**Hand-over note: roof-cutting drill rig**

I visited a group of gassy coal mines. They drill a line of blast holes into the roof so that it breaks there and no coal pillar is left beside the roadway. They want a tracked rig with two drill masts. Each colliery orders its own, about 40 a year in all.

- **Drilling:** 770 N m on each head, 25 kN at the bit, at least 120 r/min, both heads at once from one 45 kW motor.
- **Their rods stay:** 42 mm, the first of a string 50 mm, hexagon 41 across flats, thread 33 x 4. Bits are 55 mm, some 65. A string weighs up to 200 kg and must not drop if power fails. No hands at the turning head.
- **Aiming:** flat roofs of 2.5 to 2.8 m. Each mast leans 12° either way along the machine and swings 75° to either side. With the tracks standing, it moves 0.4 m lengthways and 0.1 m each way across.
- **Travel:** within 6 m long, 1.25 m wide and 2.3 m high, because of air doors and the cage. At most 9.5 t, slung in one piece. It turns on the spot and does 25 m/min on the level.
- **Supply:** 660 or 1,140 V by trailing cable; mine water at up to 3 MPa.
- **Rules:** IEC 60079-1 group I. No exposed light metal. A methane trip and a stop button at every working place must stop every drive.
- **Cost:** €120,000 at the works. Colliery fitters do the repairs.

Our shop is a usual mining-machinery works: cutting, bending, welding, turning, milling, boring, gear cutting and painting. Foundries, forges, heat treaters, platers, moulders, and hydraulic and flameproof suppliers are within a day's drive.

The designer's answer:

**Two masts in a narrow road**

The travel envelope decides the layout. A mast needs two columns with a feed beam in front, and a rod clamp with a ram on each side. With its lids and screws that clamp is about 705 mm wide, so two masts side by side need 1.41 m, and I have 1.25. The masts therefore go one at each end, the second being the first turned half round.

With its arms fully out the rig is 6.3 m long, too much for travel. So each arm slides in by 500 mm on two beams in a tunnel under the deck. That brings the length down to 5.3 m, and gives the lengthways aiming too. The beams are 120 x 160 x 16 hollow section. An arm of about 1.7 t overhanging the front pads gives some 20 kN m, or about 40 MPa in two beams with their pad holes. Drilling at full side shift can put 155 x 1.1 x 0.26 = 44 kN m on one of them, or about 185 MPa at its pad holes. Shimmed bronze pads take the wear.

Across the machine, two chromed bars of 90 mm slide 150 mm each way in bronze bushes. While drilling, the inner bar carries about 130 kN. With 65 kN at each bush and 0.19 m to the cheek, that is 12.5 kN m, or 175 MPa. At the end of the side shift one bush takes all of it and a tenth more, 0.34 m from the far cheek: 65 x 0.34 = 22 kN m, or 310 MPa. That is high, and a sinking roof over a mast leaned out makes it 155 kN and 365 MPa. The bars need a steel whose core bears that, or more thickness, and I want it measured on the first rig.

At the 9.5 t limit, turning on the spot with a friction of 0.7 takes 0.7 x 93 x 1.70 / (4 x 0.85) = 33 kN a track. On a chain radius of 172 mm that is 5.6 kN m, or about 6.0 with rolling drag. The final drive gives 6.3 in its strong gear, but then runs at only 22 m/min. That is why I buy a two-speed motor: its small displacement gives about 31 m/min. Chain, rollers, idlers and drives are bought, since 40 rigs a year do not pay for our own.

**Pushing 25 kN up a mast**

The feed is a cylinder of 80/45 hung behind the beam, with a 650 mm stroke. Its annulus of 3,436 mm² pushes the bit up, and the full piston pulls a stuck string back. Head and string weigh 4.6 kN. The push stands 365 mm in front of the cylinder and the gibs are 500 mm apart, so friction takes about another 7 kN. That makes 37 kN, against 41 from the cylinder.

The beam has to stand under a 2.5 m roof, so it cannot also reach one of 2.8 m. A slide lifts it 600 mm on the columns. Separate guide posts and roof props would fill the mast, so each column is both: a chromed tube of 100/80 outside, a roof jack inside. Thrust and weight put about 20 kN m on the pair, or some 175 MPa.

A bought cylinder has no such barrel, so we make these jacks, and the outriggers share their bore of 80, gland, piston and seals. That gives eight jacks a rig with one set of spares. One mast drilling with its roof jacks set puts about 70 kN on each outrigger, which is 14 of the 16 MPa available. With the mast swung, one of them takes more; how much is still to be worked out.

To lean the mast I use a 140/70 cylinder on a lever that never falls below 230 mm: 246 kN x 0.23 m = 57 kN m. Against it stand the thrust (25 x 0.87), the roof jacks (60 x 0.24) and about 6 kN m of weight, together 42. Leaned fully out and run fully up, the mast's weight takes nearer 10, which makes 46; a bore of 125 would give only 45.

A cylinder cannot swing a mast through half a turn. An enclosed worm slew drive can, it locks itself, and its 120 mm bore passes the mast's 13 hoses. With slide and head fully up I estimate 7 kN m, against its 11. Drilling also tilts its ring with 25 x 0.74 + 70 x 0.11 = 26 kN m, plus weight; the supplier's limit for that is needed before release. Bolted blocks stop it at 90° each way, short of the outriggers.

**Turning the rod and letting go of it**

A motor straight behind the spindle would block the flushing water. I set an orbital motor of 200 cm³ beside it and gear down 44 to 22. At 770 N m the motor must give 385, plus losses. Its 450 is at 17.5 MPa; at our 16 it has about 411, less what the hoses take. That is too tight: a pinion of 20 teeth would ask only 350, at about 136 r/min. Without an idler the shafts would be 132 mm apart, and the motor would run into the spindle housing's flange. The idler moves it out to 232. The hollow spindle runs in two taper roller bearings, with a water swivel on its tail.

The chuck drives the hexagon both ways. Turning forward also twists its corners under six lips, which carry the 35 kN pull. With the rod in the clamp, a twelfth of a turn back frees it from the levers.

Disc springs shut the clamp and oil opens it, so it needs no power to hold. While it is open, the feed cylinder's load-holding valve carries head and string. At 13 kN a jaw and a friction of 0.3 it holds 7.8 kN, four times the string. Oil behind the pistons adds the force to break a joint.

**Oil, cable and gas**

Each of the pump's two sections gives 69 L/min at 16 MPa, one for each arm or each track. Together they are 37 kW of oil, about 42 at the shaft. The spindle would turn at 172 r/min; leakage and feed leave about 150. The tank sits over the motor and forms the top of the housing's taller end. Since flushing water is there anyway, it also cools the oil.

The starter is a case of 15 to 25 mm plate with milled flanges and bought flameproof fittings. One intrinsically safe loop runs through methane sensor, oil switch and four stop buttons, and ends in a diode, so a crushed lead also trips it. With the pump stopped, nothing moves under power.

**How it is made and put together**

The cost aim settles the structure: laser- and flame-cut S355 and sawn sections, welded in jigs. Cast or forged arms would need patterns or dies for 80 pieces a year. Seats that must line up are bored after welding. The one piece we have sand cast is the gear case, a ductile iron grease pan with 2° of draft, which would take many pieces as a weldment. Pins, bushes, jacks and spindles are turned; gears are hobbed, case hardened and ground in the bore.

The chassis is welded and painted, then takes its tracks, power pack, housing and starter. Reach beams and end carriages follow. The feed unit is set on its cradle and the columns are lowered through it. Each mast is then pinned on, and hoses come last. For service, motor and pump leave through a side cover, an arm's two beams are drawn out together to change their pads, and thinner shims take up gib wear.

**Against the brief**

Some changes are not yet in the model that follows, and hold up its release: the props to the rib for drilling sideways, the pinion of 20 teeth, the guide bars' steel, and jaws and guide bush for 65 mm bits.

- 25 kN, 120 r/min and 45 kW: met, with about 150 r/min. 770 N m: not shown until the pinion is changed.
- Rods and 55 mm bits: met if the rods have a neck of about 41 mm above the hexagon, as drawn; the collieries' own are to be checked. The open jaws clear a 65 mm bit by only 0.6 mm a side, and it can stray 1 mm in its own guide bush, bored 67. So it needs jaws with a deeper vee; they and that bush are still to be drawn.
- String held without power: met by calculation; wet, worn jaws are to be tested. No hands at the turning head: met, as joints are made and broken from the levers; rods are set in with the head still.
- Roof 2.5 to 2.8 m: met while the masts are not swung sideways. Leaned fully in, the mast stands 2.35 m high; leaned fully out, the pads still reach 2.99.
- Lean 12°: met, 15; holding full thrust and full roof jacks when leaned out is to be tested. Fully out and up is the worst case: the locked jacks yield only at 7 MPa, or 70 kN a pair, so a sinking roof brings 22 + 17 + 10 = 49 kN m against the lean cylinder's 57. Swing 75°: missed at full thrust. The mast itself turns 90, but I expect only about 10 mm between mast and outriggers, so it is to be tested. Beyond about 27° of swing, or 20° when leaned fully out, the two pads no longer both reach a 2.8 m roof, so drilling without that brace is to be tested too. Where the jacks press sideways on a rib, they may only be set lightly: their 60 kN sideways would push a rig of 83 kN along the floor. Both bits, swung 75° one way, push with 2 x 24 = 48 kN at 1.2 m, or 58 kN m. The rig's weight holds 83 x 0.55 + 2 x 7 = 60 at best, so it may slide or tip: each end carriage needs a prop to the opposite rib, 1.2 m up on raised posts, for 25 + 70 = 95 kN, its length and the posts' strength still to be worked out.
- Lengthways 0.4 m and across 0.1 m: met, 0.5 and 0.15; drilling at full side shift waits for the bars' steel, and is to be tested.
- Envelope: met at 5.30 x 1.10 m, and 2.21 m high with the masts upright. The side shift must be centred first, or an outrigger stands out past the tracks.
- Mass: met by estimate at 8.5 t; to be weighed. Four eyes in the deck's skirts take the slings.
- 25 m/min: met by calculation, 31. Turning: 6.0 of 6.3 kN m at 9.5 t is too close on a guessed friction; if it stalls, a 60:1 gearbox gives 7.5 and still 26 m/min. Grip on wet floors is to be tested.
- Supply: met; the water fittings are rated for 4 MPa.
- Group I and the trips: designed for. Each of the four lever banks has a stop button in reach. The left console's bank at the access cover's side has its own on the tank's back, since the next one is 0.76 m further across. The certificate is to be tested for. No light metal is exposed.
- €120,000: not costed; quotes and shop hours are to be added up first. Cut plate, bought drives and shared jack parts serve it.

design.py (build123d, millimetres) builds the pieces and their assembly, and ends with product, the parts list, where each made piece names the folder of its shop programs. Its other words: bodies: what moves as one, the first standing still; joins: how the copies of a body hold; joints: a tree, each at 0 in the pose drawn; stops: copies that meet at the end of a range; loops: pins that close a linkage; couples: gears, screws, belts and cables; rolls: how it runs on the floor; springs: their two ends; cables: drawn only; order: each copy with the way it comes from, and how far; show: about six seconds of the product at work; along: threaded on before the wire is fixed; yearly: how many are made in a year; spec: the ratings, loads, sizes and flows of such a product; drives: what moves each axis; tools: tool points with their payload. Part 1 of 6:

FILE: design.py
"""Twin-mast crawler drill rig for cutting a coal mine's roof: 2 x 770 N m, 45 kW."""

import functools
import math

from build123d import *


# ---- Stock
SHEET, THIN, PLATE, HEAVY = 5, 10, 20, 25
BEND_R = 6
PITCH = {4: 0.7, 6: 1, 8: 1.25, 10: 1.5, 12: 1.75, 14: 2, 16: 2, 20: 2.5, 24: 3}  # ISO 261
CLEAR = {4: 4.5, 6: 6.6, 8: 9, 10: 11, 12: 13.5, 16: 17.5, 20: 22, 24: 26}  # ISO 273
HEX = {6: (10, 4), 8: (13, 5.3), 10: (16, 6.4), 12: (18, 7.5), 16: (24, 10), 20: (30, 12.5), 24: (36, 15)}  # ISO 4017: flats, head
CAP = {4: (7, 3), 6: (10, 5), 8: (13, 6), 10: (16, 8), 12: (18, 10), 16: (24, 14), 20: (30, 17)}  # ISO 4762: head, key
NUT_H = {8: 6.8, 12: 10.8, 24: 21.5}  # ISO 4032
PRESS, RUN, LEAD = 0.09, 0.1, 1  # interference of bushes, play of running fits, lead-in chamfer
EDGE, SCREW_HOLE_MAX = 0.4, 30  # cut edges that hands and hoses meet are broken, except round screw holes

# ---- Chassis
DECK_X, DECK_Y, DECK_Z = 1210, 550, 600
UNDER_DECK = DECK_Z - HEAVY
TUNNEL_X, TUNNEL_Y, TUNNEL_Z = DECK_X - PLATE, 200, 395  # inner faces
CROSS_X, CROSS_W, CROSS_WALL = 390, 200, 20
RIB_XS, SKIRT_Y, SKIRT_Z = (-1180, -680, -230, 230, 680, 1180), 515, 505
SLING_AT, SHACKLE_HOLE, SHACKLE_EYE_R = (DECK_X + 55, DECK_Z), 36, 48
BUNDLE_Y, STAY_X, STAY_Z = 490, 1185, 665  # the arms' hose bundles keep outside the trays' travel
DROP_AT, DIVE_AT, RISE_AT = (865, 265), (800, BUNDLE_Y), (1135, BUNDLE_Y)  # hose ways in the deck
TOW_AT, TOW_Y = (1020, 318), 45

# ---- Crawlers
TRACK_Y, SHOE_W, WHEEL_Z = 425, 250, 240  # width
CHAIN_P, LINKS, SPROCKET_TEETH, CHAIN_PHASE = 101.6, 44, 21, 0.125
LINK_ANGLE = 720 / SPROCKET_TEETH
PIN_R = CHAIN_P / 2 / math.sin(math.radians(LINK_ANGLE / 2))
WRAP_LINKS = 180 / LINK_ANGLE
RUN_LINKS = LINKS / 2 - WRAP_LINKS
SPROCKET_X = 852
IDLER_X = SPROCKET_X - RUN_LINKS * CHAIN_P
RAIL_R, SHOE_R, LINK_Y, BUSH_D = 147, 208, (28, 52), 32
INNER_Y, OUTER_Y = 320, 505  # inboard faces of the track beam's two plates
TRACK_GAP = OUTER_Y - INNER_Y - HEAVY
BEAM_Z, BEAM_NOSE, BEAM_END = (105, 310), -965, 640
ROLLER_XS, ROLLER_D, TOP_ROLLER_D = (-520, -260, 0, 260, 520), 90, 70
ROLLER_Z, TOP_ROLLER_Z = WHEEL_Z - RAIL_R + ROLLER_D / 2, WHEEL_Z + RAIL_R - TOP_ROLLER_D / 2
GREASE_WINDOW, TRACK_PLUGS = (-260, -110, 195, 272), [(-690, 285), (-690, 130), (440, 215)]
ROLLER_SHIM = 3  # shims of 0 to 6 are chosen to suit the welded beam
ROLLER_L = TRACK_GAP - 2 * ROLLER_SHIM
YOKE_H, YOKE_L, YOKE_PLAY, GUIDE_L, BULKHEAD_X = 60, 200, (1.5, 2.5), 205, -100  # play a side: in height, and across
RECOIL_RISE, RECOIL_WIRE, RECOIL_R, RECOIL_COILS, RECOIL_L, RECOIL_SEAT = 25, 32, 56, 8, 350, 15  # the spring lies above the idler's centre, clear of the rollers
HOOD_X, HOOD_Z = (-640, BULKHEAD_X + HEAVY + THIN), WHEEL_Z + RECOIL_RISE + TRACK_GAP / 2
TENSIONER_L = BULKHEAD_X - IDLER_X - YOKE_L
DRIVE_PILOT, DRIVE_BOLT_R, HUB_D, HUB_BOLT_R, SPROCKET_W = 174, 105, 220, 122, 30
HUB_FACE = TRACK_Y - SPROCKET_W / 2 - INNER_Y - HEAVY
DRIVE_RIB_XS, DRIVE_RIB_W, DRIVE_RIB_TOE, DRIVE_RIB_ZS = (290, 440, 780, 900), 60, 10, (BEAM_Z[0] - 10, TUNNEL_Z - HEAVY)  # the upper rib lies on the cross beam

# ---- Power pack
MOTOR_X, MOTOR_H, MOTOR_SHAFT, MOTOR_SPIGOT, MOTOR_BOLT_R = -130, 225, 60, 350, 200  # IEC 225M, B35
MOTOR_FEET_Y, MOTOR_FEET_X, MOTOR_FOOT = 178, (-149, -460), 28
MOTOR_Z = DECK_Z + PLATE + MOTOR_H
BELL_L, PUMP_PILOT, PUMP_BOLT_R, PUMP_SHAFT = 240, 127, 90.5, 32  # SAE C

# ---- Housing and tank
HOUSE_X, HOUSE_Y, TANK_END, TANK_Z, STEP_Z, SET_BACK = (-650, 600), 520, 85, 1750, 1260, 6
WALL_Y = HOUSE_Y - THIN
BACK_X, FRONT_X, TANK_X = HOUSE_X[0] + SET_BACK, HOUSE_X[1] - SET_BACK, TANK_END - SET_BACK
LID_Z, STEP_TOP, TANK_FLOOR_Z = TANK_Z - SET_BACK, STEP_Z - SET_BACK, 1190
ARCH_Y, ARCH_Z = 250, 1165
FOOT_L, FOOT_Y, FOOT_BOLT = 70, 410, (42, 50)
HATCH_AT, HATCH_HOLE, HATCH_BOLT = (-285, 270), (190, 100), (212, 122)
RETURN_AT, RETURN_BOLT_R, BREATHER_AT, STRAINER_AT = (-335, -150), 68, (-70, -150), (-50, 300)
LEVEL_X, LEVEL_ZS = -255, (1520, 1690)
GUARD_Y, GUARD_D, GUARD_WALL, GUARD_X, GUARD_H, GUARD_R = 470, 20, 2.5, (-620, 45), 135, 45
COOLER_AT, COOLER_BOLT, FILTER_ATS, FILTER_BOLT = (165, 130), 62, [(150, -40), (150, 310)], 62
STEP_HOSE_AT, DRAIN_AT, ACCESS, ACCESS_LAP = (400, 130), (-560, 1216), (-540, 420, 640, 1150), 30
GASKET_T, GASKET_GAP = 3, 2.4
STEP_COCK, BACK_COCK, STEP_EARTH, THERMOSTAT_AT, OIL_SWITCH_AT = (400, 440), (380, 1480), (130, -315), (525, -50), (-380, 1320)
LAMP_BOLT, STOP_BOLT, SENSOR_BOLT = 68, 52, 50
BACK_LAMP, BACK_STOP, FAR_STOP = (-380, 1660), (-380, 1480), (380, 1660)
FRONT_LAMP, FRONT_STOP, SENSOR_AT = (390, 1350), (235, 1350), (105, 1350)

# ---- Consoles
CONSOLE_Y, CONSOLE_Z = 480, 955
LEFT_L, LEFT_H, RIGHT_L, RIGHT_H = 445, 300, 535, 315
CHIN, NOSE = (320, 15), (RIGHT_L, 125, 235)  # where the right console's slope starts; the end of its nose, from and to
CONSOLE_BOLTS = [(y, z) for y in (300, 430) for z in (45, 150)]
BANK_Y, SECTION_W, BANK_H, LEVER_H, LEVER_Y = 375, 38, 115, 100, 35
LEFT_BANK, RIGHT_BANK, TRAVEL_BANK = (265, 245), (275, 205), (435, 150)  # out from the wall, up from the floor
BRACKET_L, BRACKET_W = 330, 190
GAUGES = [(x, 225) for x in (180, 275, 370)]
TEST_POINTS = [(x, CONSOLE_Y - 40) for x, _ in GAUGES]  # under the left console
DRIVER_STOP = (-300, 185)

# ---- Starter
STARTER_X, STARTER_Y, STARTER_Z = 440, (-475, -150), 1324  # middle; frame's face and back; underside
SHELL, DOOR_T, SHROUD, FRAME_THREAD = 15, 18, (17.5, 10), 14.5  # the flameproof case bears 1 MPa inside; joints to IEC 60079-1 group I
BOSS_D, BOSS_L, FINE = 96, 25, 1.5  # entries are M60x2 in bosses, and M24x1.5 in the plates
SHAFT_D, SQUARE, HANDLE_BUSH, HANDLE_OUT, CAM_D, CAM_FLATS, CATCH_X = 16, 11, 25, 15, 40, 24, -228
HINGE_L, HINGE_OUT, HINGE_PIN, DOOR_HINGES, COVER_HINGE = 100, 12, 10, (105, 405), 600
STARTER_W, STARTER_H, TERMINAL_W, TERMINAL_H = 215, 505, 195, 690  # half widths and heights
SKID_W, SKID_WALL, SKID_YS, SKID_BOLT = 70, 8, (-430, -200), 238
SKID_HOLES = (20, 20 + 2 * SKID_BOLT)
STARTER_DEPTH = STARTER_Y[1] - STARTER_Y[0] - PLATE - HEAVY
DOOR_BOLTS = [(x, z) for x in (-195, 195) for z in (35, 180, 330, 475)] + [(x, z) for x in (-65, 65) for z in (35, 475)]
COVER_BOLTS = [(x, z) for x in (-174, 0, 174) for z in (532, 668)]
DOOR_BUTTONS, DOOR_WINDOW, HANDLE_AT = [(-60, 135), (0, 135), (60, 135)], (0, 350), (0, 135)
GLAND_Z, CONTROL_GLANDS = 582, [(x, 625) for x in (-110, 0, 110)]  # rear lamp, front lamp, safe loop
ISOLATOR_AT, CONTACTOR_AT, TRANSFORMER_AT, BOARD_AT, PILOT_AT = (-100, HANDLE_AT[1]), (80, 140), (-105, 370), (70, 370), (70, 442)
FUSES_AT, PROTECTOR_AT, INNER_EARTH, OUTER_EARTH = (-95, 255), (80, 268), (110, 570), (-SKID_BOLT, -315)
LINE_AT, POLE_PITCH, CONTROL_BUSHINGS = (85, 190), 50, [(-110, 125), (110, 125)]  # across, and out from the back
POLES = [(k * POLE_PITCH, 0) for k in (-1, 0, 1)]
POWER_BUSHINGS = [(way * (LINE_AT[0] + x), LINE_AT[1]) for way in (1, -1) for x, _ in POLES]
BOOT_L, BOOT_W, BOOT_H, BOOT_FLOOR, BOOT_POCKET, CORE_D = 156, 70, 73, 5, 38, 9  # the shroud of the studs that stay live
BOOT_SCREWS, WASHER_T = [(way * POLE_PITCH / 2, way * 24) for way in (-1, 1)], 1.6
CATCH_TIP, PAWL_L, PAWL_T, PAWL_PINS, PAWL_PIN_L = 30, 35, 30, 25, 80  # from the handle's shaft toward the back
LOCK_R, LOCK_HOLE, LOCK_EYE, LOCK_DROP = 60, 9, (60, 40), 25  # for a padlock
RATING_Z, RATING_SIZE, RATING_T, RATING_SCREW = 215, (95, 22), 2, 85
GEAR_BOLT = 62  # each piece of switchgear has two screws so far from its middle
BOARD_L, BOARD_W, BOARD_T, SPACER_H = 130, 90, 1.6, 12
BOARD_PLUGS = {"supply": (-55, 0), "coil": (32, -36), "buttons": (-22, -36), "lamps": (-32, 36), "thermistor": (0, 36), "stop loop": (34, 36)}
BOARD_HOLES = [(x, y) for x in (-58, 58) for y in (-38, 38)]

# ---- Bought cylinders: gland, piston and base lengths, and their fixings
ENDS, EYE_L, STUD_D, NOSE_D = (45, 40, 20), 50, 24, 60
FLANGE_T, FLANGE_BOLTS = 18, [(x, y) for x in (-30, 30) for y in (-58, 58)]
BARREL_HOLE, PIPE_AT, PIPE_D, PIPE_NOTCH = 78, 45, 14, (13, 58)  # a pipe along the barrel reaches the hidden end; its notch: half width, reach

# ---- Reach
REACH, REACH_Z, REACH_Y, REACH_W, REACH_H, REACH_WALL = 500, 485, 130, 120, 160, 16
REACH_X, PAD_XS, PAD_D, PAD_SPIGOT = (560, 1740), (50, 570), 70, 24  # tail and pads
PAD_PRESS, PAD_PLAY, PAD_SHIM = 0.05, 0.3, 2  # shims of 0 to 4 are chosen to suit beam and tunnel
FLOAT_D, FLOAT_NECK, FLOAT_HOLE, FLOAT_WASHER, FLOAT_PLAY = 70, 34, 42, 8, 0.15  # the reach rod floats in the end plate
FLOAT_NUT_L, FLOAT_PIN_R = PLATE + 2 * FLOAT_PLAY + 12, 25
HEAD_X, HEAD_Y, HEAD_T, HEAD_H = REACH_X[1] + PLATE, 100, 50, 80

# ---- Side shift and outriggers
SHIFT, SHIFT_X, BAR_XS, BAR_D, BAR_BUSH_D = 150, 1925, (1825, 2085), 90, 100
CHEEK_X, CHEEK_Y, TRAY_Z, TRAY_X = (1765, 2155), 305, 620, (1445, 2060)
TRAY_TOP, LEG_PLATE_Y = TRAY_Z + PLATE, CHEEK_Y + HEAVY
LEG_BOLTS = [(x, REACH_Z + z) for x in (1795, 1855, 2125) for z in (-66, 66)]
LEG_X, LEG_W, LEG_Z, LEG_TOP, LEG_STROKE, FOOT_Z = 2035, 120, (230, 600), 1015, 400, 160
LEG_Y, LEG_WALL, ELBOW_HOLE = LEG_PLATE_Y + PLATE + LEG_W / 2, 8, 24
LEG_FLANGE, LEG_FLANGE_BOLTS, LEG_BUSH_D = (92, 66), [(x, y) for x in (-74, 74) for y in (-44, 44)], 65
MANIFOLD_AT, MANIFOLD_L, HOLDING_AT, HOLDING_L, BLOCK_W, BLOCK_H = (1645, 235), 240, (1870, 235), 140, 100, 145

# ---- Jacks: the outriggers and the columns share gland, piston and seals
JACK_D, JACK_BORE, JACK_ROD = 100, 80, 55
JACK_MOUTH_L, GLAND_THREAD, GLAND_PITCH, THREAD_FROM, SPANNER_R = 30, 85, 2, 9, 41
CAP_L, CAP_SPIGOT, JACK_PISTON_L, JACK_GLAND_L, JACK_FLANGE, SOCKET, PISTON_FLOOR = 55, 10, 80, 40, 12, 10, 35
BASE_D, WELD_BEVEL, BASE_PORT_Z, PASSAGE_D, PASSAGE_R = 98, 8, 12, 8, 28  # base and seam stay under the tube's diameter; the port lies 29 from the seam
JACK_DEAD = CAP_SPIGOT + JACK_PISTON_L + JACK_GLAND_L
ROD_START = CAP_L + CAP_SPIGOT + PISTON_FLOOR
PORT, PORT_PITCH, PORT_FROM_END, SHOE_H = 12, 1.5, 28, 45  # ports DIN 3852
PISTON_SEAL, GUIDE_RING, SOCKET_SEAL, GUIDE_SPAN = (70, 34, 12), (77, 5, 20), (59.8, 68, 4), 50  # groove: root, start, width
GLAND_SEAL, ROD_SEAL, WIPER, WIPER_MOUTH, BACK_UP = (75.2, -12, 5.5), (63, 16, 6), (63, 33, 5), 60, 1.4  # wiper housing ISO 6195
ROD_LEAD, COLUMN_SPIGOT, COLUMN_HEAD_D, COLUMN_SOCKET = (0.5, 2), (50, 24), 112, 12
COLUMN_HEAD_BORE, COLUMN_SINK, COLUMN_LEAD = 81, 83, (0.7, 2)  # under its countersink the column has a lead-in of 19 degrees (a side, and long), ISO 3601-2
JACK_PLAY, PISTON_D = 0.1, JACK_BORE - 0.4  # of the spigots in the tube; the piston rides on its two guide rings
COLUMN_STROKE, COLUMN_ROD_L, LEG_ROD_L = 1000, 1145, LEG_TOP - ROD_START - FOOT_Z - SHOE_H + SOCKET
COLUMN_L, LEG_BORE_L = COLUMN_STROKE + JACK_DEAD, LEG_STROKE + JACK_DEAD

# ---- Pitch and roll. The mast's own frame: origin on the slew axis between the columns, x outward, z up the mast
TILT, PIVOT, MAST_PIVOT, MAST_ARM, ANCHOR = 15, (1945, 1005), (-240, -190), (-225, -430), (1495, 765)
PIVOT_D, PIVOT_BUSH_D, PIVOT_TUBE_D, PIN_D, PIN_CAP_D = 50, 60, 85, 40, 66
POST_Y, LUG_Y, LUG_T, EYE_R, KNEE = 125, 68, 30, 52, 110
PITCH_ENDS, PITCH_EYE_L = (60, 55, 30), 55  # the pitch cylinder's gland, piston and base
SLEW_X, SLEW_T, SLEW_BORE, SLEW_CASE_R, SLEW_RING_R, WORM_AT = -155, 80, 120, 125, 95, (185, 12)
SLEW_PILOT, SLEW_PILOT_L = 130, 10
ROLL, STOP_R, STOP_W, STOP_T, STOP_PITCH, STOP_SINK = 90, 200, 80, 50, 44, (26, 17)  # the roll ends short of the outriggers at any pitch
TILT_X, CRADLE_X, CRADLE_T = SLEW_X - HEAVY, SLEW_X + SLEW_T, 50
CRADLE_FACE = CRADLE_X + CRADLE_T

# ---- Columns and lift
COLUMN_Y, COLUMN_Z, COLLAR_Z, CRADLE_Y, EAR_R = 255, -375, -270, 185, 75
EAR_Y = CRADLE_Y + 1  # the ears of foot and collar are welded all round to the cradle plate's edges
SLEEVE_D, SLEEVE_BORE, SLEEVE_Z, SLEEVE_BUSH_L = 130, 110, (-225, 100), 60
LIFT, LIFT_AT, SLIDE_X, SLIDE_RIB_ZS, SLIDE_TOP = 600, (22, 148), 80, (-190, 40), 290
PIPE_WAY_Z, MAST_BLOCK, MAST_BLOCK_BOLT, CHEEK_WINDOW = 150, (65, 90, 125), 72, (185, 20)  # the block's half sizes and thickness

# ---- Feed
TUBE_X, TUBE_Y, TUBE_WALL, MAST_Z = (320, 440), (50, 130), 12, (-710, 990)
RAIL_W, RAIL_X = 120, TUBE_X[1] + PLATE
FEED, FEED_X, FEED_TOP, FEED_BOTTOM, FEED_LUG_Y = 650, 265, 945, -590, 25
CARRIAGE_X, CARRIAGE_Z, CARRIAGE_Y = RAIL_X + 10, (-640, -20), 205
GIB_L, GIB_ZS, GIB_BOLT, GIB_PLAY = 120, (-580, -80), (185, 35), 0.15
RAIL_LIP, RAIL_REBATE, GIB_SHIM = 18, 30, 1
SHELF_Z = -400
SHELF_TOP = SHELF_Z + HEAVY
FACING, SPOT_FACING, WELD_LAND, GIB_SEAT_Y = 3, 2, 12, 138  # what is milled off the welded carriage, and where that ends
SHELF_RAW = SHELF_TOP + SPOT_FACING

# ---- The mast's hoses. Hoses are SAE 100R17; the largest, the spindle's DN16, is 24 across and may be bent to a radius of 100
BUNDLE_D, BUNDLE_R = 46, 170  # each of the two sleeves that pass the slew drive, and their least radius
LIFT_LOOPS = [(46, (27, 62), (222, -250)), (42, (27, 12), (170, -250))]  # the lift's sleeves of five and of four hoses: diameter, fixed leg and moving leg
LIFT_LOOP_Z = 520  # the height of their bows' centres
FEED_LOOP, FEED_LOOP_Y, FEED_LOOP_Z = {165: 16, 195: 24, 231: 24}, (-195, 240), -455  # x and diameter of the water's and the spindle's hoses
ARM_BOLTS = [(545, 178), (625, 190)]

# ---- Rotary head
SPINDLE_X, TRAIN_ANGLE, MODULE, BACKLASH = 630, 34, 4, 0.3
WHEEL_TEETH, IDLER_TEETH, PINION_TEETH, GEAR_Z = 44, 25, 22, (-450, -405)
IDLER_C = MODULE * (WHEEL_TEETH + IDLER_TEETH) / 2
PINION_C = IDLER_C + MODULE * (IDLER_TEETH + PINION_TEETH) / 2
BEARING_BORE, BEARING_D, BEARING_T, BEARING_ZS = 65, 120, 24.75, (-390, 4.75)  # 30213; the cones' back faces
CUP_FIT = BEARING_D - 0.025  # N7
NEEDLE_BORE, NEEDLE_D, NEEDLE_W = 35, 55, 36  # NA6907
QUILL_D, QUILL_FLANGE, QUILL_SPIGOT, QUILL_BORE, QUILL_TOP, QUILL_BOLT_R = 180, 230, 150, 106, 20, 102
SEAL_CAP_T, SEAL_CAP_BOLT_R, LIP_SEAL_D, LIP_SEAL_W = 22, 75, 110, 12
CHUCK_D, CHUCK_SEAT, CHUCK_TOP, CHUCK_PILOT, CHUCK_BOLT_R = 85, 50, 110, (50, 5), 33
ROD_D, ROD_HEX, ROD_HEX_L, ROD_THREAD, ROD_PIN_L, ROD_NOSE, BIT_D, BIT_L = 50, 41, 35, 33, 35, (25, 15), 55, 55  # a string's first rod runs in the guide bush; those after it are 42
ROD_Z, ROD_TWIST, SOCKET_R, SOCKET_HEX, THROAT_HEX = CHUCK_SEAT + CHUCK_PILOT[1], 30, 24, ROD_HEX + 3 * RUN, ROD_HEX + 6 * RUN
SOCKET_TOP, CHUCK_DOWEL_IN = ROD_Z + ROD_HEX_L + 1, 18  # the dowels are shut in blind holes; the drill's cones give their tips 0.4 of room
HUB_END, THREAD_END, SPINDLE_END, WHEEL_BORE, SPINDLE_THREAD, TAIL_D, WATER_D = -486, -502, -556, 60, 55, 45, 20
STEM_THREAD, STEM_NECK, STEM_NOSE, STEM_HEX_L, TAIL_SEAL = 32, (20, 14), (21, 46), 14, (62, 8)
KEY_W, KEY_H, KEY_L, KEY_Z, KEY_SEAT, KEY_TO, KEYWAY_R = 18, 11, 90, -438, 23, 34.4, 0.5  # DIN 6885, on the seat of 60
ORBIT_PILOT, ORBIT_BOLT, ORBIT_SHAFT, ORBIT_KEY, ORBIT_KEY_TO, ORBIT_SHAFT_L = 82.55, 53.2, 32, 10, 19.3, 80  # SAE A
ORBIT_PORT = (65, 228)
CASE_RS, CASE_WALL, CASE_RIM, CASE_DEPTH, CASE_FLOOR, CASE_FLANGE, CASE_PAD, CASE_DRAFT, CASE_FILLET = (100, 60), 10, 33, 130, 12, 16, 6, 2, 2
SWIVEL_PAD_R, DRAIN_PAD_R, CASE_DISH = 62, 26, 3
CASE_FLAT = 118  # toward the carriage plate the rim ends here, 17 short of it and clear of the seam
CASE_BOLTS = [(-104, -60), (-120, 8), (-53, 108), (20, -118), (20, 118), (135, -98), (135, 98), (272, -69), (272, 69)]
SWIVEL_BOLT, TAIL_HOLE, VENT_AT, NIPPLE_Z = 44, 48, (IDLER_C, -62), 6
CASE_DOWELS, DOWEL_D, DOWEL_L = [(-118, -27), (PINION_C + 81, 0)], 8, 30

# ---- Rod clamp
CLAMP_Z, CLAMP_Y, JAW_W, JAW_T, JAW_STROKE, JAW_FACE, JAW_VEE = 880, 80, 70, 48, 20, 9, 16
GUIDE_HOLE, GUIDE_BORE, GUIDE_FLANGE, GUIDE_H, GUIDE_BOLT_R = 76, BIT_D + 2, (120, 12), 26, 50
VEE_SLOPE, FLUTE_R, FLUTE_DEPTH, FLUTE_PITCH, JAW_STUD = 30, 3, 0.9, 4.5, 16
POT_D, POT_BORE, POT_L, POT_FLOOR, POT_BOLT_R, RAM_D, RAM_T = 160, 110, 204, 20, 67.5, 50, 36
LID_T, LID_SPIGOT, LID_BOSS, RAM_PIN_R, POT_NOSE, RAM_PLAY = 32, 14, (84, 8), 15, (76, 24), 0.4
DISCS, DISC_T, DISC_FREE = 22, 4, 7
STACK_TOP = POT_L - LID_SPIGOT
STACK_L, POT_PORTS = STACK_TOP - POT_FLOOR - RAM_T, (POT_FLOOR + 2, STACK_TOP - 12)
RAM_SEAL, POT_SEAL, LID_SEAL = (100, POT_FLOOR + 8, 8), (58, 8, 6), (105.2, -10, 4)  # groove: root, start, width
RAM_RING, POT_RING, POT_WIPER, POT_MOUTH = (107, POT_FLOOR + 19, 15), (53, -11, 15), (58, -20, 5), 55

# ---- Holes by which the larger weldments are screwed to their boring fixtures
JIG_D = 6.6
CHEEK_JIG = [(x, UNDER_DECK + 15) for x in (BAR_XS[0], LEG_X)] + [(SHIFT_X + 65, TUNNEL_Z + 25)]
POST_JIG = [(ANCHOR[0] + 60, TRAY_TOP + 35), (PIVOT[0] - 120, TRAY_TOP + 35), (PIVOT[0] + 20, TRAY_TOP + 35), (PIVOT[0] - 10, PIVOT[1] - 90)]
TILT_JIG = [(MAST_ARM[0] - 10, MAST_ARM[1] + 75), (MAST_PIVOT[0] - 15, MAST_PIVOT[1] - 90), (MAST_PIVOT[0] + 15, 0)]
COLLAR_JIG = [(35, y) for y in (-190, -50, 50, 190)]
HEAD_JIG = [(x, REACH_Z + z) for x in (1990, 2015) for z in (-55, 55)]
TILT_PLATE_JIG = [(way * x, z) for way in (-1, 1) for x, z in ((55, 60), (55, -60), (125, -140))]
CARRIAGE_JIG = [(y, z) for y in (-90, 90) for z in (-600, -280, -60)]
CRADLE_JIG = [(y, z) for y in (-150, 150) for z in (-320, -150, 20)]
FRAME_JIG = [(x, z) for x in (-183, 183) for z in (110, 255, 400)]  # inside the starter's walls and its flame path

# ---- Materials and finishes
S355, S235, C45, CRMO, CASE_STEEL = "structural steel S355", "mild steel S235", "steel C45", "alloy steel 42CrMo4", "case-hardening steel 16MnCr5"
BRONZE, IRON, SHAFT_STEEL, PHENOLIC = "phosphor bronze", "ductile iron", "hardened shaft steel", "phenolic laminate"
ORANGE, RED, DARK, BLACK, GREY, WHITE = "#f4480c paint", "#b8200e paint", "#3a3f4b paint", "#1d1f24 paint", "#4e5563 paint", "#dcdcd8 paint"
CHROME, ZINC, STEEL, BLACKENED, RUBBER, EARTH = "chrome", "zinc steel", "steel", "blackened steel", "black rubber", "#a8b820 plastic"
X, Y, Z = Vector(1, 0, 0), Vector(0, 1, 0), Vector(0, 0, 1)
CUT = Mode.SUBTRACT


# ---------------------------------------------------------------- Sketches and features

def polar(r, angle):
    return r * math.cos(math.radians(angle)), r * math.sin(math.radians(angle))


def circle_of(count, r, first=0):
    return [polar(r, first + 360 * k / count) for k in range(count)]


def around(at, points):
    return [(at[0] + x, at[1] + y) for x, y in points]


def mirrored(half):
    """A closed row of corners from the half with y > 0."""
    return half + [(x, -y, *r) for x, y, *r in reversed(half)]


def closed(turns):
    """The face inside a row of turns, each one point or the three points of an arc, joined by straights."""
    edges = []
    for turn, following in zip(turns, turns[1:] + turns[:1]):
        if len(turn) == 3:
            edges.append(Edge.make_three_point_arc(*turn))
        if (turn[-1] - following[0]).length > 1e-6:
            edges.append(Edge.make_line(turn[-1], following[0]))
    face = Face(Wire(edges))
    return face if face.normal_at().Z > 0 else -face


def outline(corners):
    """A polygon; a corner's third number is its radius."""
    turns = []
    for before, (x, y, *r), after in zip(corners[-1:] + corners[:-1], corners, corners[1:] + corners[:1]):
        at = Vector(x, y)
        if not any(r):
            turns.append([at])
            continue
        u, v = ((Vector(*p[:2]) - at).normalized() for p in (before, after))
        half = math.acos(u.dot(v)) / 2
        leg = r[0] / math.tan(half)
        turns.append([at + u * leg, at + (u + v).normalized() * (r[0] / math.sin(half) - r[0]), at + v * leg])
    return closed(turns)


def rect(x0, x1, y0, y1, r=0):
    return outline([(x0, y0, r), (x1, y0, r), (x1, y1, r), (x0, y1, r)])


def wrap(circles):
    """The outline that a band takes round circles (x, y, r), listed anticlockwise."""
    normals = [math.degrees(math.atan2(b[1] - a[1], b[0] - a[0]) - math.acos((a[2] - b[2]) / math.dist(a[:2], b[:2]))) for a, b in zip(circles, circles[1:] + circles[:1])]
    turns = []
    for (x, y, r), start, end in zip(circles, normals[-1:] + normals[:-1], normals):
        turns.append([Vector(x, y) + Vector(*polar(r, start + (end - start) % 360 * f)) for f in ((0, 0.5, 1) if r else (0,))])
    return closed(turns)


def turned(profile, at=Location(), mode=Mode.ADD):
    """Revolves corners (r, z) about Z; a third number is a chamfer."""
    corners = []
    for before, (r, z, *c), after in zip(profile[-1:] + profile[:-1], profile, profile[1:] + profile[:1]):
        here = Vector(r, z)
        corners += [tuple(here + (Vector(*p[:2]) - here).normalized() * c[0])[:2] for p in (before, after)] if c else [(r, z)]
    revolve(at * (Plane.XZ * outline(corners)), Axis.Z.located(at), mode=mode)


def tube(bore, d, z0, z1, lead=0):
    edge = (lead,) if lead else ()
    turned([(bore / 2, z0, *edge), (d / 2, z0, *edge), (d / 2, z1, *edge), (bore / 2, z1, *edge)])


def block(x0, x1, y0, y1, z0, z1, r=0, mode=Mode.ADD):
    extrude(Pos(0, 0, z0) * rect(x0, x1, y0, y1, r), z1 - z0, mode=mode)


def rod(d, start, end, mode=Mode.ADD):
    way = Vector(end) - Vector(start)
    extrude(Face(Wire.make_circle(d / 2, Plane(start, z_dir=way))), way.length, mode=mode)


def discs(d, z0, z1, points=((0, 0),), mode=Mode.ADD):
    with Locations(*[(x, y, (z0 + z1) / 2) for x, y in points]):
        Cylinder(d / 2, z1 - z0, mode=mode)


def holes(d, points=((0, 0),)):
    discs(d, -1000, 1000, points, CUT)


def seats(d, t, points=((0, 0),)):
    """Bored holes through a plate, with a lead-in at both mouths."""
    for x, y in points:
        turned([(0, 0), (d / 2 + LEAD, 0), (d / 2, LEAD), (d / 2, t - LEAD), (d / 2 + LEAD, t), (0, t)], Pos(x, y), CUT)


def hexagon(flats, z0, z1, at=(0, 0), mode=Mode.ADD):
    extrude(Pos(*at, z0) * outline(circle_of(6, flats / math.sqrt(3))), z1 - z0, mode=mode)


def blind(d, depth, at, into):
    """A drilled hole with its point."""
    turned([(0, 0), (d / 2, 0), (d / 2, depth), (0, depth + 0.3 * d)], aimed(at, into), CUT)


def tapped(d, depth, at, into, pitch=None):
    """A blind thread; its core hole runs three pitches deeper."""
    pitch = pitch or PITCH[d]
    core, bottom = (d - pitch) / 2, depth + 3 * pitch
    turned([(0, 0), (d / 2, 0), (d / 2, depth), (core, depth), (core, bottom), (0, bottom + 0.6 * core)], aimed(at, into), CUT)


def level(z):
    """The flat face at that height of the piece in hand."""
    return faces().filter_by(Plane.XY).filter_by_position(Axis.Z, z - 0.01, z + 0.01)[0]


def break_edges(skins=None):
    """Breaks the cut edges of the plate in hand. skins: the faces of its two sides, if it is not simply flat."""
    skins = skins or faces().filter_by(Plane.XY).sort_by(SortBy.AREA)[-2:]
    rims = [edge for face in skins for wire in face.wires() if wire.length > math.pi * SCREW_HOLE_MAX for edge in wire.edges()]
    chamfer([edge for edge in rims if sum(edge.is_same(other) for other in rims) == 1], EDGE)


def box_section(w, h, wall, length):
    """EN 10210 hollow section along Z."""
    block(-w / 2, w / 2, -h / 2, h / 2, 0, length, 1.5 * wall)
    block(wall - w / 2, w / 2 - wall, wall - h / 2, h / 2 - wall, 0, length, wall / 2, CUT)


def gear_outline(teeth):
    """Involute teeth of 20 degrees, one of them on +X."""
    pitch_r = MODULE * teeth / 2
    base, tip, root = pitch_r * math.cos(math.radians(20)), pitch_r + MODULE, pitch_r - 1.25 * MODULE
    involute = lambda r: math.degrees(math.tan(math.acos(base / r)) - math.acos(base / r))
    half = lambda r: math.degrees((math.pi * MODULE / 2 - BACKLASH) / 2 / pitch_r) + involute(pitch_r) - involute(r)
    nose, slope = MODULE / 4, math.tan(math.radians(20))
    depth = pitch_r - root - nose
    corner = math.pi * MODULE / 4 + BACKLASH / 2 - (pitch_r - root) * slope - nose * math.tan(math.radians(35))
    fillet = []  # what the hob's rounded corner leaves at the root
    for y in (depth / slope * k / 6 for k in range(7)):
        at = Vector(pitch_r - depth, y) + Vector(-depth, y).normalized() * nose
        fillet.append((at.length, 180 / teeth - math.degrees(math.atan2(at.Y, at.X) + (corner - y) / pitch_r)))
    radii = [fillet[-1][0] + (tip - fillet[-1][0]) * (k / 6) ** 1.5 for k in range(1, 7)]
    flank = fillet[-1:] + [(r, half(r)) for r in radii]
    edges = []
    for k in range(teeth):
        middle, step = 360 * k / teeth, 360 / teeth
        at = lambda r, angle: Vector(*polar(r, middle + angle))
        for way in (-1, 1):
            edges += [Edge.make_spline([at(r, way * angle) for r, angle in curve]) for curve in (fillet, flank)]
        edges.append(Edge.make_three_point_arc(at(tip, -half(tip)), at(tip, 0), at(tip, half(tip))))
        edges.append(Edge.make_three_point_arc(at(*fillet[0]), at(root, step / 2), at(root, step - fillet[0][1])))
    return Face(Wire(edges))


# ---------------------------------------------------------------- Places

def aimed(at, way, x=None):
    """The place whose Z points along way."""
    way = Vector(way)
    return Plane(at, x_dir=x or (Y if abs(way.X) > 0.9 else X if abs(way.X) < 1e-9 else Z.cross(way) if abs(way.Z) < 0.9 else Y), z_dir=way).location


def flat(z):
    return Pos(0, 0, z)


def side(y, t):
    """A plate drawn in (x, z) that fills y to y + t."""
    return aimed((0, y + t, 0), -Y)


def sides(y, t):
    return [side(y, t), side(-y - t, t)]


def cross(x):
    """A plate drawn in (y, z) that starts at x."""
    return aimed((x, 0, 0), X)


def spots(place, points, z=0, under=False):
    """Places of screws on a piece's face at z; under: their heads look toward -Z."""
    return [place * Pos(x, y, z) * Rot(180 * under, 0, 0) for x, y in points]


HALF_TURN = Rot(0, 0, 180)
MAST = Pos(PIVOT[0], 0, PIVOT[1]) * Rot(0, TILT, 0) * Pos(-MAST_PIVOT[0], 0, -MAST_PIVOT[1])
TRAIN = Pos(SPINDLE_X, 0, 0) * Rot(0, 0, TRAIN_ANGLE)  # on the spindle, x toward the motor


def arm_pin(tilt):
    """Where the pitch cylinder's rod eye stands at that tilt."""
    at = (Pos(PIVOT[0], 0, PIVOT[1]) * Rot(0, tilt, 0) * Pos(MAST_ARM[0] - MAST_PIVOT[0], 0, MAST_ARM[1] - MAST_PIVOT[1])).position
    return at.X, at.Z


PITCH_SHUT = math.dist(ANCHOR, arm_pin(TILT))
PITCH_STROKE = math.dist(ANCHOR, arm_pin(-TILT)) - PITCH_SHUT


# ---------------------------------------------------------------- The list of pieces

PIECES = {}


def listed(make, name, entry):
    make = functools.cache(make)
    make.piece = name or make.__name__[5:].replace("_", " ").capitalize()
    PIECES[make.piece] = entry
    return make


def made(material, finish, **more):
    return lambda make: listed(make, None, {"folder": make.__name__[5:], "material": material, "finish": finish, **more})


def bought(name, finish, kg=None, material="steel", **more):
    return lambda make: listed(make, None, {"bought": name, "finish": finish, "material": material, **({"grams": round(kg * 1000)} if kg else {}), **more})


def male(d, z0, z1, pitch=None):
    return [{"male": True, "d": d, "pitch": pitch or PITCH[d], "from": [0, 0, z0], "to": [0, 0, z1]}]


def female(d, z0, z1, points=((0, 0),), pitch=None):
    return [{"male": False, "d": d, "pitch": pitch or PITCH[d], "from": [x, y, z0], "to": [x, y, z1]} for x, y in points]


# The rig shakes: every screw is set with medium thread lock, which also seals the threads that pass through into tank and gear case.
# Hexagon bolts are 10.9, cap screws 12.9. An M16 bolt on a pin cap or axle cap takes 100 N m only.

@functools.cache
def bolt(d, length):
    def make_bolt():
        with BuildPart() as p:
            hexagon(HEX[d][0], 0, HEX[d][1])
            discs(d, -length, 0)
        return p.part
    return listed(make_bolt, f"Bolt M{d}x{length}, thread lock", {"bought": f"ISO4017 M{d}x{length}", "finish": BLACKENED})


@functools.cache
def screw(d, length):
    def make_screw():
        with BuildPart() as p:
            turned([(0, -length), (d / 2, -length, 0.6), (d / 2, 0), (CAP[d][0] / 2, 0), (CAP[d][0] / 2, d, d / 10), (0, d)])
            hexagon(CAP[d][1], 0.45 * d, d, mode=CUT)
        return p.part
    return listed(make_screw, f"Screw M{d}x{length}, thread lock", {"bought": f"ISO4762 M{d}x{length}", "finish": BLACKENED})


@functools.cache
def nut(d):
    def make_nut():
        with BuildPart() as p:
            hexagon(HEX[d][0], 0, NUT_H[d])
            holes(d)
        return p.part
    return listed(make_nut, f"Nut M{d}, thread lock", {"bought": f"ISO4032 M{d}", "finish": BLACKENED})


def shoulder_screw(length):
    """ISO 7379, shoulder 12 with M10."""
    with BuildPart() as p:
        turned([(0, -16), (5, -16, 0.6), (5, 0), (6, 0), (6, length), (9, length), (9, length + 9, 1), (0, length + 9)])
        hexagon(6, length + 4, length + 9, mode=CUT)
    return p.part


def ring_nut(d, outside):
    """DIN 981 slotted nut."""
    with BuildPart() as p:
        tube(d, outside, 0, 11)
        with PolarLocations(outside / 2, 4):
            Box(6, 7, 30, mode=CUT)
    return p.part


@bought("ring nut KM12 M60x2, self-locking", STEEL, threads=female(NOSE_D, 0, 11, pitch=2))
def make_ring_nut():
    return ring_nut(NOSE_D, 80)


@bought("grease nipple DIN 71412 A M8", ZINC, threads=male(8, 0, -8))
def make_grease_nipple():
    with BuildPart() as p:
        hexagon(9, 0, 4)
        turned([(0, -8), (4, -8), (4, 0), (2.4, 4), (2.4, 7), (3.25, 8), (3.25, 11, 1), (0, 11)])
        holes(2)
    return p.part


def o_ring(bore):
    with BuildPart() as p:
        Torus(bore / 2 + 1.5, 1.5)
    return p.part


# ---------------------------------------------------------------- Chassis

FOOT_PLACES = [Pos(x, y, DECK_Z) * turn for x, turn in ((BACK_X, HALF_TURN), (FRONT_X, Location())) for y in (-FOOT_Y, FOOT_Y)]
FOOT_HOLES = [(FOOT_BOLT[0], way * FOOT_BOLT[1]) for way in (-1, 1)]


@made(S355, ORANGE)
def make_deck():
    with BuildPart() as p:
        extrude(rect(-DECK_X, DECK_X, -DECK_Y, DECK_Y, 30), HEAVY)
        holes(16, [tuple(place.position)[:2] for foot in FOOT_PLACES for place in spots(foot, FOOT_HOLES)])
        holes(66, [(x * DROP_AT[0], y * DROP_AT[1]) for x in (-1, 1) for y in (-1, 1)])
        for x, y in (DIVE_AT, RISE_AT):
            for way in (-1, 1):
                block(x - 60, x + 45, way * y - 25, way * y + 25, 0, HEAVY, 22, CUT)
        break_edges()
    return p.part


@made(S355, DARK)
def make_tunnel_floor():
    with BuildPart() as p:
        extrude(rect(-TUNNEL_X, TUNNEL_X, -TUNNEL_Y - 38, TUNNEL_Y + 38), HEAVY)
        break_edges()
        holes(40, [(0, 0)])  # drain
    return p.part


@made(S355, DARK)
def make_tunnel_wall():
    with BuildPart() as p:
        extrude(rect(-TUNNEL_X, TUNNEL_X, TUNNEL_Z, UNDER_DECK), HEAVY)
    return p.part


@made(S355, DARK)
def make_tunnel_collar():
    post = REACH_Y - REACH_W / 2 - 8
    half = [(250, TUNNEL_Z - 40, 10), (250, UNDER_DECK), (TUNNEL_Y + 2, UNDER_DECK), (TUNNEL_Y + 2, TUNNEL_Z - 2, 5), (post, TUNNEL_Z - 2, 5), (post, UNDER_DECK)]
    with BuildPart() as p:
        extrude(outline(half + [(-y, *rest) for y, *rest in reversed(half)]), PLATE)
        break_edges()
        barrel_way(BARREL_HOLE, (0, REACH_Z), -1)
        holes(12, around((0, REACH_Z), FLANGE_BOLTS))
    return p.part


@made(S355, DARK)
def make_cross_beam():
    with BuildPart() as p:
        box_section(CROSS_W, CROSS_W, CROSS_WALL, 2 * INNER_Y)
    return p.part


@made(S355, DARK)
def make_deck_rib():
    with BuildPart() as p:
        extrude(outline([(TUNNEL_Y + HEAVY, 420), (290, SKIRT_Z), (SKIRT_Y, SKIRT_Z + 10), (SKIRT_Y, UNDER_DECK), (TUNNEL_Y + HEAVY, UNDER_DECK)]), PLATE)
    return p.part


@made(S355, BLACK)
def make_deck_skirt():
    """Its ends are the eyes by which the rig is lifted, on slings of 3 m from a cross spreader of 1.2 m"""
    x, z = SLING_AT
    with BuildPart() as p:
        extrude(rect(-DECK_X, DECK_X, SKIRT_Z, UNDER_DECK), PLATE)
        for way in (-1, 1):
            extrude(wrap([(way * DECK_X, SKIRT_Z, 0), (way * (x - 15), SKIRT_Z + 30, 30), (way * x, z, SHACKLE_EYE_R), (way * DECK_X, DECK_Z, 0)][::way]), PLATE)
        holes(SHACKLE_HOLE, [(-x, z), (x, z)])
        break_edges()
    return p.part


@made(S235, BLACK)
def make_hose_guard():
    """Keeps the bundle under the deck from the grousers"""
    with BuildPart() as p:
        extrude(rect(RIB_XS[-2] + 40, RISE_AT[0] - 10, -30, 30), THIN)
    return p.part


@made(S235, BLACK)
def make_hose_stay():
    """A bundle passes it in a protective sleeve"""
    with BuildPart() as p:
        extrude(outline([(-34, DECK_Z), (34, DECK_Z), (34, STAY_Z + 58, 30), (-34, STAY_Z + 58, 30)]), THIN)
        block(-24, 24, STAY_Z - 48, STAY_Z + 48, 0, THIN, 22, CUT)
    return p.part


@made(S355, DARK)
def make_tow_lug():
    """Four of them tow and lash the rig; they lie too low to lift it by"""
    x, z, floor = *TOW_AT, TUNNEL_Z - HEAVY
    with BuildPart() as p:
        extrude(wrap([(x, z, SHACKLE_EYE_R), (x + 60, floor, 0), (x - 130, floor, 0)]), HEAVY)
        holes(SHACKLE_HOLE, [TOW_AT])
    return p.part


@made(S355, ORANGE)
def make_motor_rail():
    with BuildPart() as p:
        extrude(rect(MOTOR_FEET_X[1] - 55, MOTOR_FEET_X[0] + 55, -45, 45, 10), PLATE)
        holes(16, [(x, 0) for x in MOTOR_FEET_X])
    return p.part


# ---------------------------------------------------------------- Crawlers

BEAM_TIP = [(BEAM_NOSE + 110, BEAM_Z[1], 60), (BEAM_NOSE, 285, 40), (BEAM_NOSE, 195, 40), (BEAM_NOSE + 130, BEAM_Z[0], 60)]
ROLLER_HOLES = [(x, ROLLER_Z) for x in ROLLER_XS]
DRIVE_BOLTS, HUB_BOLTS = circle_of(8, DRIVE_BOLT_R, 22.5), circle_of(9, HUB_BOLT_R, 90)


@made(S355, GREY)
def make_outer_track_plate():
    with BuildPart() as p:
        extrude(outline(BEAM_TIP + [(BEAM_END + 40, BEAM_Z[0], 10), (BEAM_END, WHEEL_Z - 30, 100), (BEAM_END, BEAM_Z[1], 10)]), HEAVY)
        block(*GREASE_WINDOW, 0, HEAVY, 12, CUT)
        holes(CLEAR[16], ROLLER_HOLES)
        holes(20, TRACK_PLUGS)
        break_edges()
    return p.part


@bought("hexagon screw plug DIN 910 M20x1.5", ZINC, 0.09, threads=male(20, 0, -14, FINE))
def make_track_plug():
    with BuildPart() as p:
        turned([(0, -14), (10, -14, LEAD), (10, 0), (16, 0), (16, 4), (0, 4)])
        hexagon(19, 4, 12)
    return p.part


@made(S355, DARK)
def make_inner_track_plate():
    top, end = TUNNEL_Z - 5, SPROCKET_X + WHEEL_Z - BEAM_Z[0] + 10
    with BuildPart() as p:
        extrude(outline(BEAM_TIP + [(BEAM_END, BEAM_Z[0]), (BEAM_END + 40, BEAM_Z[0] - 10), (end, BEAM_Z[0] - 10, 140), (end, top, 140), (HOOD_X[0], top, 40), (HOOD_X[0] - 100, BEAM_Z[1], 40)]), HEAVY)
        break_edges()
        holes(CLEAR[16], ROLLER_HOLES + [(0, TOP_ROLLER_Z)] + around((SPROCKET_X, WHEEL_Z), DRIVE_BOLTS))
        holes(DRIVE_PILOT + 0.5, [(SPROCKET_X, WHEEL_Z)])
    return p.part


@made(S355, DARK)
def make_drive_rib():
    """One over and one under the final drive stiffen the inner plate against the chain's pull"""
    with BuildPart() as p:
        extrude(outline([(DRIVE_RIB_XS[-1], 0), (DRIVE_RIB_XS[0], 0), *zip(DRIVE_RIB_XS, (DRIVE_RIB_TOE, DRIVE_RIB_W, DRIVE_RIB_W, DRIVE_RIB_TOE))]), PLATE)
        break_edges()
    return p.part


@made(S355, DARK)
def make_track_roof():
    with BuildPart() as p:
        extrude(rect(BULKHEAD_X + HEAVY, BEAM_END - 10, -TRACK_GAP / 2, TRACK_GAP / 2), THIN)
    return p.part


@made(S355, BLACK)
def make_spring_hood():
    """Roofs the recoil spring, and ends short of the idler at full recoil"""
    with BuildPart() as p:
        extrude(rect(*HOOD_X, -TRACK_GAP / 2, TRACK_GAP / 2), THIN)
    return p.part


@made(S355, BLACK)
def make_hood_wall():
    top = HOOD_Z + THIN + SHEET
    with BuildPart() as p:
        extrude(outline([(HOOD_X[0] - 60, BEAM_Z[1]), (HOOD_X[1] + 25, BEAM_Z[1]), (HOOD_X[1] + 10, top, 10), (HOOD_X[0] - 10, top, 10)]), THIN)
        break_edges()
    return p.part


@made(S355, DARK)
def make_track_bulkhead():
    with BuildPart() as p:
        extrude(rect(-TRACK_GAP / 2, TRACK_GAP / 2, -45, HOOD_Z - WHEEL_Z), HEAVY)
        holes(CLEAR[STUD_D], [(0, RECOIL_RISE)])
    return p.part


@made(S355, DARK)
def make_idler_guide():
    with BuildPart() as p:
        block(-PLATE / 2, PLATE / 2, -PLATE / 2, PLATE / 2, 0, GUIDE_L)
    return p.part


def along_chain(s):
    """The place s links round the chain from the sprocket's top: on the line of the wheels' centres, Y outward."""
    end, s = divmod(s + CHAIN_PHASE, LINKS / 2)
    start = Pos(IDLER_X, 0) * HALF_TURN if end % 2 else Pos(SPROCKET_X, 0)
    return start * Rot(0, 0, -LINK_ANGLE * min(s, WRAP_LINKS)) * Pos(max(s - WRAP_LINKS, 0) * CHAIN_P, 0)


@bought("steel track chain, 44 links of 101.6 pitch with triple grouser shoes 250", BLACK, 265)
def make_track_chain():
    grousers = [corner for x in (34, 0, -34) for corner in ((x + 8, SHOE_R + 12), (x + 4, WHEEL_Z), (x - 4, WHEEL_Z), (x - 8, SHOE_R + 12))]
    shoe = outline([(-48, SHOE_R), (48, SHOE_R), (48, SHOE_R + 12), *grousers, (-48, SHOE_R + 12)])
    loop = lambda r: wrap([(IDLER_X, 0, r), (SPROCKET_X, 0, r)])
    joints = [tuple((along_chain(k) * Pos(0, PIN_R)).position)[:2] for k in range(LINKS)]
    with BuildPart() as p:
        for z in (-LINK_Y[1], LINK_Y[0]):
            extrude(flat(z) * loop(SHOE_R + 7), LINK_Y[1] - LINK_Y[0])
        extrude(loop(RAIL_R), SHOE_W, both=True, mode=CUT)
        extrude([along_chain(k + 0.5) * rect(-22, 22, PIN_R - 2, PIN_R + 22) for k in range(LINKS)], SHOE_W, both=True, mode=CUT)
        discs(BUSH_D, -LINK_Y[1] - 1, LINK_Y[1] + 1, joints)
        extrude([along_chain(k + 0.5) * shoe for k in range(LINKS)], SHOE_W / 2, both=True)
    return p.part


@bought("track sprocket, 21 teeth for 101.6 pitch", BLACK, 12)
def make_sprocket():
    gap = wrap([(PIN_R, 0, BUSH_D / 2 + 0.3), (PIN_R + 40, 0, BUSH_D / 2 + 18)])
    with BuildPart() as p:
        tube(HUB_D + 0.2, 2 * PIN_R + 18, 0, SPROCKET_W)
        extrude([Rot(0, 0, 90 - LINK_ANGLE * (CHAIN_PHASE + k / 2)) * gap for k in range(SPROCKET_TEETH)], SPROCKET_W, mode=CUT)
        holes(CLEAR[12], HUB_BOLTS)
    return p.part

FINAL_DRIVE = "final drive 8000 N m: two-speed hydraulic motor 63 and 45 cm3, planetary gearbox 50:1, spring brake"


@bought(FINAL_DRIVE, DARK, 48, threads=female(16, 0, 20, DRIVE_BOLTS))
def make_travel_motor():
    with BuildPart() as p:
        turned([(0, -150), (80, -150, 6), (80, -HEAVY), (DRIVE_PILOT / 2, -HEAVY, LEAD), (DRIVE_PILOT / 2, 0), (122, 0), (122, 20), (70, 20), (70, 130), (85, 130), (85, 150), (0, 150)])
        block(-55, 55, -45, 45, -195, -150, 8)  # brake valve
        discs(16, 0, 20, DRIVE_BOLTS, CUT)
    return p.part


@bought(FINAL_DRIVE, GREY, 36, threads=female(12, HUB_FACE, HUB_FACE - 20, HUB_BOLTS))
def make_travel_hub():
    with BuildPart() as p:
        turned([(70.05, 21), (HUB_D / 2, 21), (HUB_D / 2, HUB_FACE - 20), (135, HUB_FACE - 20), (135, HUB_FACE), (HUB_D / 2, HUB_FACE), (HUB_D / 2, 190, 5), (95, 190), (95, 186), (0, 186),
                (0, 150.1), (85.1, 150.1), (85.1, 129.9), (70.05, 129.9)])
        holes(12, HUB_BOLTS)
        discs(24, 186, 192, [(0, 0), (0, -65)])  # oil plugs
    return p.part


def roller_shaft(z0, z1, ends):
    with BuildPart() as p:
        turned([(0, z0), (25, z0), (25, z0 + 12), (18, z0 + 12), (18, z1 - 12), (25, z1 - 12), (25, z1), (0, z1)])
        for z, into in ends:
            blind(16, 28, (0, 0, z), into)
    return p.part


ROLLER, TOP_ROLLER, IDLER = "sealed track roller 90, double flange", "sealed carrier roller 70", "track idler 294 with yoke"


@bought(ROLLER, DARK, threads=female(16, -ROLLER_L / 2, 28 - ROLLER_L / 2) + female(16, ROLLER_L / 2, ROLLER_L / 2 - 28))
def make_roller_shaft():
    return roller_shaft(-ROLLER_L / 2, ROLLER_L / 2, [(-ROLLER_L / 2, Z), (ROLLER_L / 2, -Z)])


@made(S235, ZINC)
def make_roller_shim():
    """Pushed in beside the shaft by its tail."""
    with BuildPart() as p:
        extrude(wrap([(0, 0, 25), (0, BEAM_Z[0] - ROLLER_Z, 10)]), ROLLER_SHIM)
        holes(CLEAR[16])
    return p.part


@bought(ROLLER, BLACK, 7)
def make_track_roller():
    end, flange = ROLLER_L / 2 - 12 - RUN, LINK_Y[1] + 3
    with BuildPart() as p:
        turned(mirrored([(18.05, end), (ROLLER_D / 2 + 8, end, 2), (ROLLER_D / 2 + 8, flange + 2), (ROLLER_D / 2, flange), (ROLLER_D / 2, 22), (ROLLER_D / 2 - 6, 16)]))
    return p.part


@bought(TOP_ROLLER, DARK, threads=female(16, -TRACK_GAP / 2, 28 - TRACK_GAP / 2))
def make_carrier_shaft():
    return roller_shaft(-TRACK_GAP / 2, TRACK_GAP / 2, [(-TRACK_GAP / 2, Z)])


@bought(TOP_ROLLER, BLACK, 3)
def make_carrier_roller():
    with BuildPart() as p:
        tube(36 + RUN, TOP_ROLLER_D, 12 + RUN - TRACK_GAP / 2, TRACK_GAP / 2 - 12 - RUN, 2)
    return p.part


@bought(IDLER, DARK, threads=[{"male": False, "d": STUD_D, "pitch": 3, "from": [YOKE_L, RECOIL_RISE, 0], "to": [YOKE_L - 24, RECOIL_RISE, 0]}])
def make_idler_yoke():
    half, outer, inner = YOKE_H / 2 - YOKE_PLAY[0], TRACK_GAP / 2 - YOKE_PLAY[1], LINK_Y[1] + 3
    boss = (YOKE_L - 24, RECOIL_RISE, 0), (YOKE_L, RECOIL_RISE, 0)
    with BuildPart() as p:
        block(-50, YOKE_L, -half, half, -outer, outer)
        block(-50, YOKE_L - 24, -YOKE_H, YOKE_H, -inner, inner, mode=CUT)
        discs(44, -inner, inner)
        rod(90, *boss)
        rod(STUD_D, *boss, CUT)
    return p.part


@bought(IDLER, BLACK, 42)
def make_track_idler():
    with BuildPart() as p:
        turned(mirrored([(22.05, LINK_Y[1] + 2.9), (50, LINK_Y[1] + 2.9), (60, 25), (115, 25), (125, LINK_Y[1]), (RAIL_R, LINK_Y[1]), (RAIL_R, LINK_Y[0] - 2), (PIN_R - BUSH_D / 2 - 1, LINK_Y[0] - 4)]))
    return p.part


# A turn on the spot puts 65 kN on the leading idler. The spring, of 920 N/mm, yields from 68 kN, and bears 105 kN with 915 MPa at its stop.
TENSIONER = "grease track tensioner with recoil spring of wire 32, free length 424, preloaded to 68 kN, recoil stopped at 40"


@bought(TENSIONER, DARK, 20, threads=male(STUD_D, 0, -22) + male(STUD_D, TENSIONER_L, TENSIONER_L + 52))
def make_tensioner():
    seat, core, back = RECOIL_R + RECOIL_WIRE / 2, RECOIL_R - RECOIL_WIRE / 2 - 3, RECOIL_SEAT + RECOIL_L
    with BuildPart() as p:
        turned([(0, -22), (STUD_D / 2, -22), (STUD_D / 2, 0), (seat, 0), (seat, RECOIL_SEAT), (core, RECOIL_SEAT), (core, back), (seat, back), (seat, back + RECOIL_SEAT), (38, back + RECOIL_SEAT),
                (38, TENSIONER_L), (STUD_D / 2, TENSIONER_L), (STUD_D / 2, TENSIONER_L + 52), (0, TENSIONER_L + 52)])
        rod(14, (0, 0, TENSIONER_L - 85), (55, 0, TENSIONER_L - 85))  # grease valve
    return p.part


def coil(wire, r, coils, z0, z1):
    """A compression spring as it sits between two faces."""
    with BuildPart() as p:
        path = Edge.make_helix((z1 - z0 - wire) / coils, z1 - z0 - wire, r, center=(0, 0, z0 + wire / 2))
        sweep(Face(Wire.make_circle(wire / 2, Plane(path @ 0, z_dir=path % 0))), path, is_frenet=True)
    return p.part


@bought(TENSIONER, RED, 20, "spring steel")
def make_recoil_spring():
    return coil(RECOIL_WIRE, RECOIL_R, RECOIL_COILS, RECOIL_SEAT, RECOIL_SEAT + RECOIL_L)


# ---------------------------------------------------------------- Power pack

MOTOR, PUMP = "flameproof induction motor YBK3-225M-4, 45 kW 660/1140 V 1480 rpm, with thermistor", "tandem gear pump 50 + 50 cm3, 21 MPa"
MOTOR_BOLTS, PUMP_BOLTS = circle_of(8, MOTOR_BOLT_R, 22.5), circle_of(2, PUMP_BOLT_R)


def keyed(d, key, to, z0, z1, mode=Mode.ADD, r=0):
    """A shaft end with its parallel key, or the bore that takes it."""
    discs(d, z0, z1, mode=mode)
    block(0, to, -key / 2, key / 2, z0, z1, r, mode)


@bought(MOTOR, BLACK, 385, "cast iron")
def make_motor():
    with BuildPart() as p:
        turned([(0, -750), (220, -750, 45), (220, -570), (190, -570), (190, -80), (170, -70), (170, -22), (225, -22), (225, 0), (MOTOR_SPIGOT / 2, 0), (MOTOR_SPIGOT / 2, 5, LEAD), (0, 5)])
        with Locations((0, 0, -330)), PolarLocations(200, 15, -22.5, 240):
            Box(36, 6, 480)  # cooling fins
        for way in (-1, 1):
            block(*sorted((way * 110, way * 215)), -MOTOR_H, MOTOR_FOOT - MOTOR_H, -500, -110)
            block(*sorted((way * 110, way * 135)), -MOTOR_H, -125, -500, -110)
            for z in MOTOR_FEET_X:
                rod(19, (way * MOTOR_FEET_Y, -MOTOR_H, z), (way * MOTOR_FEET_Y, MOTOR_FOOT - MOTOR_H, z), CUT)
        block(180, 350, -70, 130, -390, -210, 20)  # terminal box, toward the access cover
        discs(18.5, -22, 0, MOTOR_BOLTS, CUT)  # flange FF400
        turned([(0, -540), (35.05, -540), (35.05, -480.1), (121, -480.1), (121, -149.9), (35.05, -149.9), (35.05, 5), (0, 5)], mode=CUT)
    return p.part


@bought(MOTOR, STEEL, 105)
def make_motor_rotor():
    with BuildPart() as p:
        turned([(0, -539), (35, -539), (35, -480), (120, -480), (120, -150), (35, -150), (35, 40), (0, 40)])
        keyed(MOTOR_SHAFT, 18, 34, 40, 140)
    return p.part


@bought("jaw coupling 65, bores 60 and 32 with keyways", STEEL, 11)
def make_coupling():
    with BuildPart() as p:
        turned([(0, 40), (55, 40), (55, 115), (68, 115), (68, 175), (45, 175), (45, 228), (0, 228)])
        keyed(MOTOR_SHAFT + 0.02, 18.02, 34.4, 40, 142, CUT)
        keyed(PUMP_SHAFT + 0.02, 8.02, 19.4, 178, 228, CUT)
    return p.part
